Hand-over after the visit to a builder of small CNC routers and mills, who also sells axis parts to hobby and repair customers.

They need a flanged ball nut for their 16 x 5 right-hand screws, sold without the screw: 50,000 a year.

**It must fit**
- The screw: 16 mm over the crest, 13.4 mm at the root, for 3.175 mm balls on a 16.6 mm ball circle. Its end journals are 10 mm (supported end) and 12 mm (fixed end).
- The carriage housing, to DIN 69051 form B: a 28 H7 bore, which nothing on the nut may foul; a flange of 48 x 10 mm, 40 mm across flats; six M5 screws on a 38 mm circle; an M6 grease port in the rim.
- Overall length: 48 mm at most, or the carriage loses stroke.

**What it must do**
- Take 10 kN of thrust either way in a crash without damage.
- Run 200 km at 2 kN.
- Travel at up to 12 m/min.
- Add no more than 0.05 mm of axial play of its own.
- Turn with less than 0.1 N m of drag.
- Live with wood dust and fine aluminium chips that get past the machine's bellows, and take fresh grease without being removed.

**Delivery**
It goes by post in a carton 90 mm long inside. Hobby customers fit it at home with hex keys. They have been sent nuts that emptied their balls onto the bench, and they won't accept that again.

**Cost and maker**
The works cost should stay under 12 euros. The maker is a precision machining works. It has no thread grinder and won't buy one for this job. Assembly is by hand, so nobody should have to adjust or match anything by eye.

# The design

**What the brief comes down to**

The housing and screw fix both outer and inner faces. Between the ball track and a 28 mm barrel there is little wall, and the balls must find their way back inside it. Life at 2 kN sets the number of balls. The crash load sets the body. I rate the nut at 13.2 kN static, a third above the 10 kN asked.

**Getting the balls back inside a 28 mm barrel**

1. *Return path.* The raceway's floor lies at 9.93 mm radius and the barrel at 14.0 mm, so the wall is 4.07 mm.
   - An outside return tube for a 3.175 mm ball needs about 4.5 mm over its walls. Laid across loaded turns it would stand 0.4 mm out of the barrel.
   - A lengthwise return bore of 3.5 mm would leave under 0.3 mm of steel on each side.
   - I choose deflectors set in windows in the wall. Each lifts the balls over the screw's crest and drops them one turn back.

2. *Three circuits.* With about three quarters of 51 balls loaded at 45°, each carries 13,200 / (38 x sin 45°) = 490 N. I estimate a dynamic rating of 7.65 kN, so life at 2 kN is (7.65 / 2)³ = 56 million turns, or 280 km. Two circuits would load each ball half as much again and cut life by 1.5³, to about 83 km. A fourth, with all of them 90° apart, would make the nut 47.4 mm long, hard against the limit, and add 17 balls and a deflector for life that isn't asked for. Three give 42 mm. They stand 120° apart, so that their unloaded gaps balance.

3. *Balls per circuit.* One turn of the ball circle is 52.2 mm, and the rise and sideways S add nearly 3 mm. Seventeen balls take 54.0 mm; eighteen would need 57.2 mm.

**A raceway without a thread grinder**

4. *Groove.* It is a Gothic arch of two 1.7 mm arcs, which a ball meets at 45° on either flank. It is turned soft, case hardened, then lapped with a threaded lap. Nominal ball clearance is 0.01 mm at each flank, so axial play is 2 x 0.01 / sin 45° = 0.028 mm. The balls are bought in size grades to suit the lapped groove, by gauge.

5. *Body material.* 16MnCr5 gives a hard raceway, aimed at 60 HRC, over a tough core. At the barrel's relieved root the ring between 9.93 and 13.6 mm radius is 271 mm², so 13.2 kN gives 49 MPa. Ball contact governs: I estimate 3,650 MPa against a usual limit of 4,200 MPa.

6. *Blank.* A 48 mm bar 42 mm long weighs about 600 g, and the whole product about 185 g. At 50,000 a year and 12 euros, a flanged forging wins.

7. *Flange joint.* Each M5 screw carries 13,200 / 6 = 2.2 kN. Tightened to 6 N m it clamps with about 6 kN, so the joint stays closed.

**Deflectors that place themselves**

8. *Fitted from the bore.* A deflector dropped in from outside would have only glue to keep it in line against the balls that push it outward. Mine goes in from the bore. Two wings of the ball's own radius seat in the idle groove; they stop it outward and line its channel up with the raceway, with nothing to adjust. Retaining compound fills the gap round it, which is at most 0.1 mm. Its back lies 0.6 mm below the barrel.

9. *Channel.* The ball centre rises 1.6 mm, to 9.9 mm radius, which clears the crest by 0.3 mm. The channel radius is 1.68 mm, narrowing to 1.64 mm at the ends. There it stands about 0.05 mm behind the raceway's flanks, so the deflector takes no thrust.

10. *Process.* There are 150,000 a year, each with an S-shaped channel. Milling them would strain the cost aim, so they are metal injection moulded in 42CrMo4 and hardened. At 12 m/min some 300 balls a second pass each one, which speaks against plastic.

**Dust out, grease in, little drag**

11. *Wipers.* A rubbing lip could use up the drag allowance. Each acetal wiper instead has a rib that follows the screw's groove with 0.25 to 0.3 mm of clearance.

12. *Keeping the rib in phase.* An M3 set screw enters a seat in the wiper's rim, 22.5° from the rib's middle. The raceway stands at a different angle at each end, so with both screws in line one moulding would need a second seat, at 121.5°, and the right one would have to be found by eye. The barrel's screw therefore stands 121.5 - 22.5 = 99° round from the flange's, counter-clockwise seen from the barrel's end. One seat then serves both ends, and a pin through the screw hole finds it by feel.

13. *Grease.* A straight passage from the M6 port would open at the edge of the wiper's recess. A 2 mm passage rising 15° opens more than 1 mm behind the wiper. An M3 oil hole, also plugged, enters the idle groove between the upper circuits.

**Posting a nut without its screw**

14. *Shipping tube.* The balls leave a 13.4 mm circle, so a 13.3 mm polypropylene tube keeps them in. Its 10.9 mm bore slips over the 10 mm journal, and the nut turns off it onto the thread. A bore for the 12 mm journal would leave walls of about half a millimetre, so the nut goes on from the supported end only. At 80 mm it fits the carton and leaves 38 mm to hold.

**Making**

- *Nut body:* forge; turn both ends; mill flats; drill and tap; turn the groove and mill the windows, both located from the flange; harden; lap; grind barrel and flange seat. All threads are cut soft, 20 mm countersunk mouths blunt the groove's run-outs, and a relief 0.4 mm deep at the barrel's root clears the wheel.
- *Deflector:* mould, sinter, harden, tumble. One pull along the window, 0.5° of draft, an open channel with blunt ends.
- *Wiper:* injection mould, with one slide for the seat. The rib is 0.98 of a turn, which leaves a gap where the bore's two pins meet.
- *Shipping tube:* saw from extruded tube, taper the nose.
- *Bought:* 51 balls; ISO 4026 set screws M3x8, M3x4, M3x3 and M6x6.

**Assembly**

1. Wash the body and gauge the groove.
2. Bring in the deflectors with compound and push them out until their wings seat.
3. Grease the tracks and lay in 17 balls a circuit, flange end first.
4. Slide in the tube, nose first.
5. Push in both wipers, chamfered end first, and turn each until a pin through the screw hole drops into its seat.
6. Run the M3 screws just to the floors of the seats. Fit the oil screw and port plug. Use low-strength thread locker on all four.
7. Try play and drag on a test screw, then run the nut back onto its tube.

**Check against the brief**

- Flange: met, 48 x 10 mm, 40 mm across flats, six holes for M5 on 38 mm.
- Housing bore 28 H7: missed with the longest set screws. Barrel 27.99 mm; the set screw and oil screw lie 0.2 and 0.5 mm below it, but ISO 4026 lets an M3x4 be 0.24 mm too long. The barrel's set screw must become an M3x3, which isn't in the model yet.
- Screw: met by size (3.175 mm balls on a 16.6 mm circle, 5 mm lead), but the nut can be fitted from the 10 mm journal only. The builder has yet to be asked whether that will do.
- Length 48 mm: met, 42 mm.
- Crash load 10 kN: body stress is low at 13.2 kN, 49 MPa against a core yield near 600 MPa; contact to be tested.
- 200 km at 2 kN: 280 km estimated, to be tested.
- 12 m/min (2,400 rpm): to be tested.
- Play 0.05 mm: 0.028 mm by size, to be tested on lapped nuts.
- Drag 0.1 N m: under 0.05 N m expected, to be tested.
- Dust and chips: to be tested; the clearance lets the finest dust by. If that wears the raceway too soon, the wiper's rib must run closer to the groove.
- Regreasing in place: met, through the M6 port.
- Carton 90 mm: met, 80 mm.
- Fitting with hex keys: met; M5 socket head screws take a 4 mm key, and the tube needs no tool.
- Balls kept in: missed in the post until the tube is tied; to be tested at fitting, where it depends on tube and thread held end to end.
- No adjusting or matching by eye: met; the balls are chosen by gauge, the deflectors seat on their wings, and a pin finds each wiper's only seat by feel.
- 12 euros: not costed, which must be done before release. Forging and moulded deflectors serve it.

**Weak spots still open**

- Only grease holds the tube, so it must be tied for the post. A tight rubber ring on the tube at either end of the nut must do this, as a bought part fitted by the maker. The tube's tapered nose ends level with the flange, so the tube must first stand out there far enough for a ring to grip. How far, and which ring holds on a greasy tube, has to be worked out and tested by dropping packed cartons. The model that follows doesn't have the rings yet, and this holds up its release.
- A stray ball in the idle groove jams the nut. The test screw shows one at the works; if the fitting test lets one stray, the tube's bore must sit closer on the journal.
- Nothing locks the drive: a vertical axis needs a brake. A head that sinks when the power goes can crush a hand, so the maker packs a slip in each carton that warns the customer to fit a power-off brake on such an axis.
- Groove accuracy rests on the lapping, so a trial batch has to be lapped and gauged first.

design.py (build123d, millimetres) builds the pieces and their assembly, and ends with product, the parts list, where each made piece names the folder of its shop programs. Its other words: bodies: what moves as one, the first standing still; joins: how the copies of a body hold; joints: a tree, each at 0 in the pose drawn; order: each copy with the way it comes from, and how far; show: about six seconds of the product at work; comes_out: pulls right out; tube: a soft hose that may be pinched shut; part_of: the larger machine; yearly: how many are made in a year; spec: the ratings, loads, sizes and flows of such a product; fills: oil, gas, sand, potting or vacuum in a vessel, not drawn.

FILE: design.py
"""Flanged ball screw nut 16 x 5 with three deflector circuits, on its shipping tube."""
from math import cos, pi, radians, sin, tan

from build123d import *


# Body: DIN 69051 form B, ball nut 16
length = 42
barrel_d = 27.99  # 28 g6
flange_d, flange_t, across_flats = 48, 10, 40
bolt_d, bolt_circle, bolt_step = 5.5, 38, 45  # for M5 screws
chamfer_w = 0.4
relief_depth, relief_h, root_r = 0.4, 1.5, 0.5  # run-out for the grinding wheel at the barrel's root
relief_d, relief_slope = 32, 3  # it leaves the flange face at the turning tool's own angle
bore_d, mouth_d = 17, 20  # the countersunk mouths blunt the raceway's run-outs
recess_d = 22

# Raceway: right-hand Gothic arch for a 16 x 5 ball screw; case hardened, then lapped in place of thread grinding
lead = 5
ball_d, ball_circle = 3.175, 16.6
arch_r, contact_angle, ball_play = 1.7, 45, 0.01  # the play is set by the choice of ball size
circuits, balls_per_circuit = 3, 17

# Windows and deflectors
window_l, window_w, window_slant = 13.5, 6, 30
window_angle, window_z = -112.5, 30  # the upper window; the others follow down the helix
deflector_play, deflector_draft = 0.03, 0.5  # a gap of 0.05 to 0.1 for the retaining compound
back_d, back_edge_r = 26.8, 0.4
gate_mark_d, gate_d, gate_depth = 2.2, 1.2, 0.3
lip_d = 16.4  # clears the screw's crest
wing_r = ball_d / 2  # the wings seat in the raceway as a ball does, and so line the channel up with it
wing_span, foot_x, wing_root, wing_turns = 12.8, 5.8, -15, 0.2
channel_r, channel_end_r, flare = 1.68, 1.64, 12  # the channel narrows at its ends, but stays behind the raceway's flanks, so that the balls run free in it
lift, lift_angle, cross_angle = 1.6, 39, 37  # the balls are back on the helix where the window ends
blunt_angle = 37  # the channel's ends are cut back to a land

# Wipers
wiper_d, wiper_bore = 21.8, 16.6
serrations, serration_depth, serration_r = 48, 0.3, 0.6
wiper_t, wiper_lead_in = 5, 0.5
rib_r, rib_tip_d = 1.35, 14  # about 0.25 clear of the screw's groove
rib_turns = 0.98  # all round, but for the gap in which the mould's two pins meet
pilot_l = 0.6  # the rib stops short of the outer face, so that the bore centres the screw's end first
seat_d, seat_depth, seat_taper = 3, 1.1, 6  # the set screw's end enters it, and holds the rib in step with the raceway
seat_angle = 22.5  # from the rib's middle; both set screws stand where they meet it

# Set screws (ISO 4026) and grease port
screw_d = 3
flange_screw_l, barrel_screw_l, oil_screw_l = 8, 4, 3
oil_screw_sink = 0.5
port_d, port_angle, port_depth, port_core_depth = 6, 157.5, 8, 10  # M6 x 1
port_core_d, drill_point, plug_l = 5, 118, 6
passage_d, passage_rise, passage_end_z = 2, 15, 8  # drilled aslant through the port, to open behind the wiper

# Shipping tube, just under the screw's root diameter
tube_d, tube_wall, tube_l = 13.3, 1.2, 80
nose_l, nose_taper = 2, 0.6  # it eases the balls into their groove

ball_r, barrel_r = ball_circle / 2, barrel_d / 2
neck_r = barrel_r - relief_depth
relief_z = flange_t - (relief_d / 2 - neck_r) * tan(radians(relief_slope))
arch_shift = (arch_r - ball_d / 2 - ball_play) * sin(radians(contact_angle))
circuit_angle = 360 / circuits
circuit_step = lead * (1 + 1 / circuits)
window_angles = [window_angle - i * circuit_angle for i in range(circuits)]
window_heights = [window_z - i * circuit_step for i in range(circuits)]
bolt_angles = [side + i * bolt_step for side in (0, 180) for i in (-1, 0, 1)]
wiper_heights, wiper_flips = [wiper_t / 2, length - wiper_t / 2], [0, 180]
seat_r = wiper_d / 2 - seat_depth
oil_angle = window_angle - circuit_angle / 2  # midway along the idle groove under the upper circuit
oil_z = window_z - circuit_step / 2
port_z = flange_t / 2
hole_end_r = bore_d / 2 - 1  # radial holes run out in the bore
passage_l = (flange_d / 2 - hole_end_r) / cos(radians(passage_rise))
on_floor, hanging = (Align.CENTER, Align.CENTER, Align.MIN), (Align.CENTER, Align.CENTER, Align.MAX)


def groove_angle(z):
    """The direction in which the raceway lies at height z."""
    return (window_angle + 360 * (z - window_z - lead / 2) / lead) % 360


def radial(angle, r, z):
    """A plane that faces outward, at radius r."""
    out = Vector(cos(radians(angle)), sin(radians(angle)))
    return Plane(out * r + Vector(0, 0, z), x_dir=(-out.Y, out.X), z_dir=out)


def passage_mouth():
    """A plane in the mouth of the grease port that faces outward along the passage."""
    return (radial(port_angle, hole_end_r, passage_end_z).location * Rot(X=passage_rise) * Pos(Z=passage_l)) * Plane.XY


def screw_angles():
    """Where the flange's and the barrel's set screw meet the seat of a wiper whose rib is in step with the raceway."""
    return [(groove_angle(z) + seat_angle * cos(radians(flip))) % 360 for z, flip in zip(wiper_heights, wiper_flips)]


def ball_path(angle):
    """A ball's centre, -180 to 180 degrees from its deflector: one turn of helix, closed by an S over the crest."""
    r = ball_r + lift * cos(radians(90 * min(abs(angle) / lift_angle, 1))) ** 2
    across = max(-1, min(angle / cross_angle, 1))
    z = lead * angle / 360 - lead / 2 * (across + sin(pi * across) / pi)
    return Vector(r * cos(radians(angle)), r * sin(radians(angle)), z)


def ball_centres():
    """The balls of one circuit, nose to tail."""
    centres = [ball_path(-180)]
    for step in range(3600):
        point = ball_path(step / 10 - 180)
        if (point - centres[-1]).length >= ball_d:
            centres.append(point)
    return centres[:balls_per_circuit]


def arch(r, legs):
    """A round crown toward +x on two flared legs."""
    shoulder = Vector(r * sin(radians(flare)), r * cos(radians(flare)))
    foot = shoulder + Vector(-legs, legs * tan(radians(flare)))
    with BuildSketch() as section:
        with BuildLine():
            ThreePointArc(shoulder, (r, 0), (shoulder.X, -shoulder.Y))
            Polyline(shoulder, foot, (foot.X, -foot.Y), (shoulder.X, -shoulder.Y))
        make_face()
    return section.face()


def coil(section, turns):
    """A section swept along the ball helix, from +x at z = 0."""
    with BuildPart() as swept:
        with BuildLine():
            Helix(lead, turns * lead, ball_r)
        sweep(Plane.XZ * Pos(ball_r, 0) * section, is_frenet=True)
    return swept.part


def raceway_turn():
    with BuildSketch() as gothic:
        with Locations((-arch_shift, arch_shift)):
            Circle(arch_r)
        with Locations((-arch_shift, -arch_shift)):
            Circle(arch_r, mode=Mode.INTERSECT)
    return coil(gothic.face(), 1)


def make_nut_body():
    with BuildPart() as body:
        with BuildSketch():
            Circle(flange_d / 2)
            Rectangle(flange_d + 1, across_flats, mode=Mode.INTERSECT)
        extrude(amount=flange_t)
        Cylinder(barrel_r, length, align=on_floor)
        outer_edges = [face.outer_wire().edges() for face in body.faces().filter_by(Plane.XY)]
        chamfer(sum(outer_edges, []), chamfer_w)
        with BuildSketch(Plane.XZ) as relief:
            Polygon((barrel_r, flange_t + relief_h), (neck_r, flange_t + relief_h - relief_depth), (neck_r, relief_z),
                    (relief_d / 2, flange_t), align=None)
            fillet(relief.vertices().sort_by_distance((neck_r, relief_z))[0], root_r)
        revolve(axis=Axis.Z, mode=Mode.SUBTRACT)
        with Locations(Plane.XY.offset(length), -Plane.XY):  # wiper recesses
            Hole(recess_d / 2, wiper_t)
        fillet(body.edges(Select.LAST).filter_by(GeomType.CIRCLE).filter_by_position(Axis.Z, 1, length - 1), root_r)
        with Locations(Plane.XY.offset(length - wiper_t), -Plane.XY.offset(wiper_t)):
            CounterSinkHole(bore_d / 2, mouth_d / 2, length, 90)
        with Locations(*[Rot(Z=angle) * Pos(bolt_circle / 2, 0) for angle in bolt_angles]):
            Hole(bolt_d / 2)
        turn = raceway_turn()
        for i in range(length // lead):
            add(Pos(Z=wiper_t / 2 + i * lead) * Rot(Z=groove_angle(wiper_t / 2)) * turn, mode=Mode.SUBTRACT)
        for angle, z in zip(window_angles, window_heights):
            with BuildSketch(radial(angle, 0, z)):
                SlotOverall(window_l, window_w, rotation=-window_slant)
            extrude(amount=barrel_d, mode=Mode.SUBTRACT)
        with Locations(*[radial(angle, across_flats / 2, z) for angle, z in zip(screw_angles(), wiper_heights)], radial(oil_angle, across_flats / 2, oil_z)):
            Hole(screw_d / 2, across_flats / 2 - hole_end_r)  # M3
        with Locations(radial(port_angle, flange_d / 2, port_z)):  # grease port
            Hole(port_d / 2, port_depth)
        with Locations(radial(port_angle, flange_d / 2 - port_core_depth, port_z)):
            Cylinder(port_core_d / 2, port_core_depth, align=on_floor, mode=Mode.SUBTRACT)
            Cone(0, port_core_d / 2, port_core_d / 2 / tan(radians(drill_point / 2)), align=hanging, mode=Mode.SUBTRACT)
        with Locations(passage_mouth()):
            Hole(passage_d / 2, passage_l)
    return body.part


def deflector_blank():
    """The deflector without its channel: the nut's axis is z, and its back faces +x."""
    wing = coil(arch(wing_r, 1), wing_turns)
    with BuildPart() as blank:
        with BuildSketch(radial(0, foot_x, 0)):
            SlotOverall(window_l - 2 * deflector_play, window_w - 2 * deflector_play, rotation=-window_slant)
        extrude(amount=back_d / 2, taper=deflector_draft)
        Cylinder(back_d / 2, length, mode=Mode.INTERSECT)
        fillet(blank.faces().sort_by(Axis.X)[-1].edges(), back_edge_r)
        with BuildSketch(radial(0, back_d / 2 - gate_depth, 0)):
            Circle(gate_mark_d / 2)
            Circle(gate_d / 2, mode=Mode.SUBTRACT)
        extrude(amount=2 * gate_depth, mode=Mode.SUBTRACT)
        for flip in (0, 180):  # wings lie in the idle groove
            add(Rot(X=flip) * Pos(Z=lead / 2 + lead * wing_root / 360) * Rot(Z=wing_root) * wing)
        with BuildSketch(radial(0, foot_x, 0)):
            Rectangle(wing_span, length)
        extrude(amount=back_d, taper=deflector_draft, mode=Mode.INTERSECT)
        Cylinder(lip_d / 2, length, mode=Mode.SUBTRACT)
    return blank.part


def return_channel():
    """Open toward the screw, deepest and widest over its crest."""
    stations = []
    for angle in range(-52, 53, 4):
        section = arch(channel_r - (channel_r - channel_end_r) * min(abs(angle) / cross_angle, 1) ** 4, 3)
        ahead = (ball_path(angle + 1) - ball_path(angle - 1)).normalized()
        stations.append(Plane(ball_path(angle), x_dir=Vector(1, 0) - ahead * ahead.X, z_dir=ahead) * section)
    with BuildPart() as channel:
        loft(stations)
    return channel.part


def channel_ends():
    """What is cut away to blunt both ends of the channel."""
    with BuildPart() as ends:
        with Locations(*[Rot(X=flip) * Pos(ball_path(blunt_angle)) * Rot(Z=blunt_angle) * Pos(Y=window_w / 2) for flip in (0, 180)]):
            Box(window_w, window_w, window_w)
    return ends.part


def make_deflector():
    blank, channel, ends = deflector_blank(), return_channel(), channel_ends()
    with BuildPart() as deflector:
        add(blank)
        add(channel, mode=Mode.SUBTRACT)
        add(ends, mode=Mode.SUBTRACT)
    return deflector.part


def seat(angle, reach):
    """The room for a set screw's end, from its floor outward."""
    with BuildPart() as room:
        with Locations(radial(angle, seat_r, 0)):
            Cone(seat_d / 2, seat_d / 2 + reach * tan(radians(seat_taper)), reach, align=on_floor)
    return room.part


def make_wiper():
    """Centred on its origin, chamfered end up; the middle of its rib lies on +x."""
    with BuildSketch() as rib_section:
        Circle(rib_r)
    rib = Pos(Z=-lead * rib_turns / 2) * Rot(Z=-180 * rib_turns) * coil(rib_section.face(), rib_turns)
    rib = split(rib, Plane.XY.offset(pilot_l - wiper_t / 2))
    with BuildPart() as envelope:
        Cylinder(recess_d / 2, wiper_t)
        chamfer(envelope.edges().sort_by(Axis.Z)[-1], wiper_lead_in)
    with BuildPart() as wiper:
        with BuildSketch():
            Circle(wiper_d / 2)
            Circle(wiper_bore / 2, mode=Mode.SUBTRACT)
            with PolarLocations(wiper_d / 2 - serration_depth + serration_r, serrations, start_angle=180 / serrations):
                Circle(serration_r, mode=Mode.SUBTRACT)
        extrude(amount=wiper_t / 2, both=True)
        add(rib)
        add(envelope.part, mode=Mode.INTERSECT)
        Hole(rib_tip_d / 2)
        add(seat(seat_angle, 2 * seat_depth), mode=Mode.SUBTRACT)
    return wiper.part


def make_shipping_tube():
    with BuildPart() as tube:
        with BuildSketch():
            Circle(tube_d / 2)
            Circle(tube_d / 2 - tube_wall, mode=Mode.SUBTRACT)
        extrude(amount=tube_l)
        end = tube.faces().sort_by(Axis.Z)[0]
        chamfer(end.outer_wire().edges(), nose_taper, nose_l, reference=end)
    return tube.part


def make_ball():
    with BuildPart() as ball:
        Sphere(ball_d / 2)
    return ball.part


def make_set_screw(d, screw_l):
    with BuildPart() as screw:
        Cylinder(d / 2, screw_l, align=hanging)
        chamfer(screw.edges().sort_by(Axis.Z)[0], 0.12 * d)
        with BuildSketch():
            RegularPolygon(d / 4, 6, major_radius=False)
        extrude(amount=-0.4 * d, mode=Mode.SUBTRACT)
    return screw.part


deflector_places = [Pos(Z=z) * Rot(Z=angle) for angle, z in zip(window_angles, window_heights)][::-1]
ball_places = [(place * Pos(centre)).position for place in deflector_places for centre in ball_centres()]

if __name__ == "__main__":
    deflector, ball, wiper = make_deflector(), make_ball(), make_wiper()
    assembly = Compound(children=[
        Location() * make_nut_body(),  # Nut body-1
        *[place * deflector for place in deflector_places],  # Deflector
        *[Pos(centre) * ball for centre in ball_places],  # Ball
        *[Pos(Z=z) * Rot(Z=groove_angle(z)) * Rot(X=flip) * wiper for z, flip in zip(wiper_heights, wiper_flips)],  # Wiper
        radial(screw_angles()[0], seat_r + flange_screw_l, wiper_heights[0]).location * make_set_screw(screw_d, flange_screw_l),  # Flange set screw-1
        radial(screw_angles()[1], seat_r + barrel_screw_l, wiper_heights[1]).location * make_set_screw(screw_d, barrel_screw_l),  # Barrel set screw-1
        radial(oil_angle, barrel_r - oil_screw_sink, oil_z).location * make_set_screw(screw_d, oil_screw_l),  # Oil hole screw-1
        radial(port_angle, flange_d / 2 - chamfer_w, port_z).location * make_set_screw(port_d, plug_l),  # Port plug-1
        Location() * make_shipping_tube(),  # Shipping tube-1
    ])


def ball_step(i):
    """Down the bore, then outward past the ball before it."""
    centre = ball_places[i]
    chord = (centre - ball_places[i - 1 if i % balls_per_circuit else i + 1]).normalized()
    inward = Vector(-centre.X, -centre.Y).normalized()
    if i % balls_per_circuit < balls_per_circuit - 1:
        inward = (inward - chord * inward.dot(chord)).normalized()
    return {"put": [f"Ball-{i + 1}"], "path": [inward * 5, (0, 0, length)]}


deflectors = [f"Deflector-{i + 1}" for i in range(circuits)]
balls = [f"Ball-{i + 1}" for i in range(len(ball_places))]
screws = {"Flange set screw-1": screw_angles()[0], "Barrel set screw-1": screw_angles()[1], "Oil hole screw-1": oil_angle, "Port plug-1": port_angle}
travel = tube_l - length  # with every ball still on the tube

product = {
    "name": "Flanged ball screw nut 16 x 5",
    "yearly": 50000,
    "part_of": "ball screw drive of a machine axis",
    "pieces": {
        "Nut body": {"folder": "nut_body", "material": "case-hardening steel 16MnCr5", "finish": "ground steel"},  # outside, only barrel and flange seat are ground
        "Deflector": {"folder": "deflector", "material": "alloy steel 42CrMo4", "finish": "sintered steel"},
        "Wiper": {"folder": "wiper", "material": "acetal (POM)", "finish": "white plastic"},
        "Shipping tube": {"folder": "shipping_tube", "material": "PP", "finish": "black plastic"},
        "Ball": {"bought": f"BALL {ball_d}"},
        "Flange set screw": {"bought": f"ISO4026 M{screw_d}x{flange_screw_l}", "finish": "blackened steel"},
        "Barrel set screw": {"bought": f"ISO4026 M{screw_d}x{barrel_screw_l}", "finish": "blackened steel"},
        "Oil hole screw": {"bought": f"ISO4026 M{screw_d}x{oil_screw_l}", "finish": "blackened steel"},
        "Port plug": {"bought": f"ISO4026 M{port_d}x{plug_l}", "finish": "blackened steel"},
    },
    "bodies": {"tube": ["Shipping tube-1"], "nut": ["Nut body-1", *deflectors, *balls, "Wiper-1", "Wiper-2", *screws]},
    # Retaining compound on the deflectors; low-strength thread locker on the screws, so that a key undoes them and a nipple can replace the plug
    "joins": [[name, "Nut body-1", "glue"] for name in [*deflectors, *screws]],
    # The tube has no thread: the nut turns and slides on it, and comes off it onto the machine's screw, which gives the lead and the stroke
    "joints": [{"name": "feed", "type": "turn-slide", "on": "tube", "moves": "nut", "at": [0, 0, 0], "axis": [0, 0, 1],
                "range": [0, travel], "comes_out": True}],
    "fills": [{"in": "Nut body-1", "of": "lithium grease", "litres": 0.001}],  # it holds the balls as they are laid in, and then the tube
    "order": [
        {"put": ["Nut body-1"]},
        *[{"put": [name], "path": [radial(angle, 0, 0).z_dir * -7, (0, 0, length)]} for name, angle in zip(deflectors, window_angles[::-1])],
        *[ball_step(i) for i in range(len(balls))],
        {"put": ["Shipping tube-1"], "from": [0, 0, 1], "travel": length},
        {"put": ["Wiper-1"], "from": [0, 0, -1], "travel": 2 * wiper_t},
        {"put": ["Wiper-2"], "from": [0, 0, 1], "travel": travel + 2 * wiper_t},
        *[{"put": [name], "from": radial(angle, 0, 0).z_dir, "travel": 12} for name, angle in screws.items()],
    ],
    "show": [{"move": {"feed.turn": turns * 360, "feed.slide": turns * lead}, "seconds": 3, "steady": True} for turns in (4, 0)],
    "spec": {
        "size": [flange_d, across_flats, tube_l],
        "grams": 185,
        "mates": [["Nut body-1", "ball nut 16"], ["Nut body-1", "M6"]],
        "loads": [{"on": "Nut body-1", "newtons": 13200, "way": [0, 0, -1]}],  # the static rating; it acts either way, from the raceway to the bolted flange
    },
}
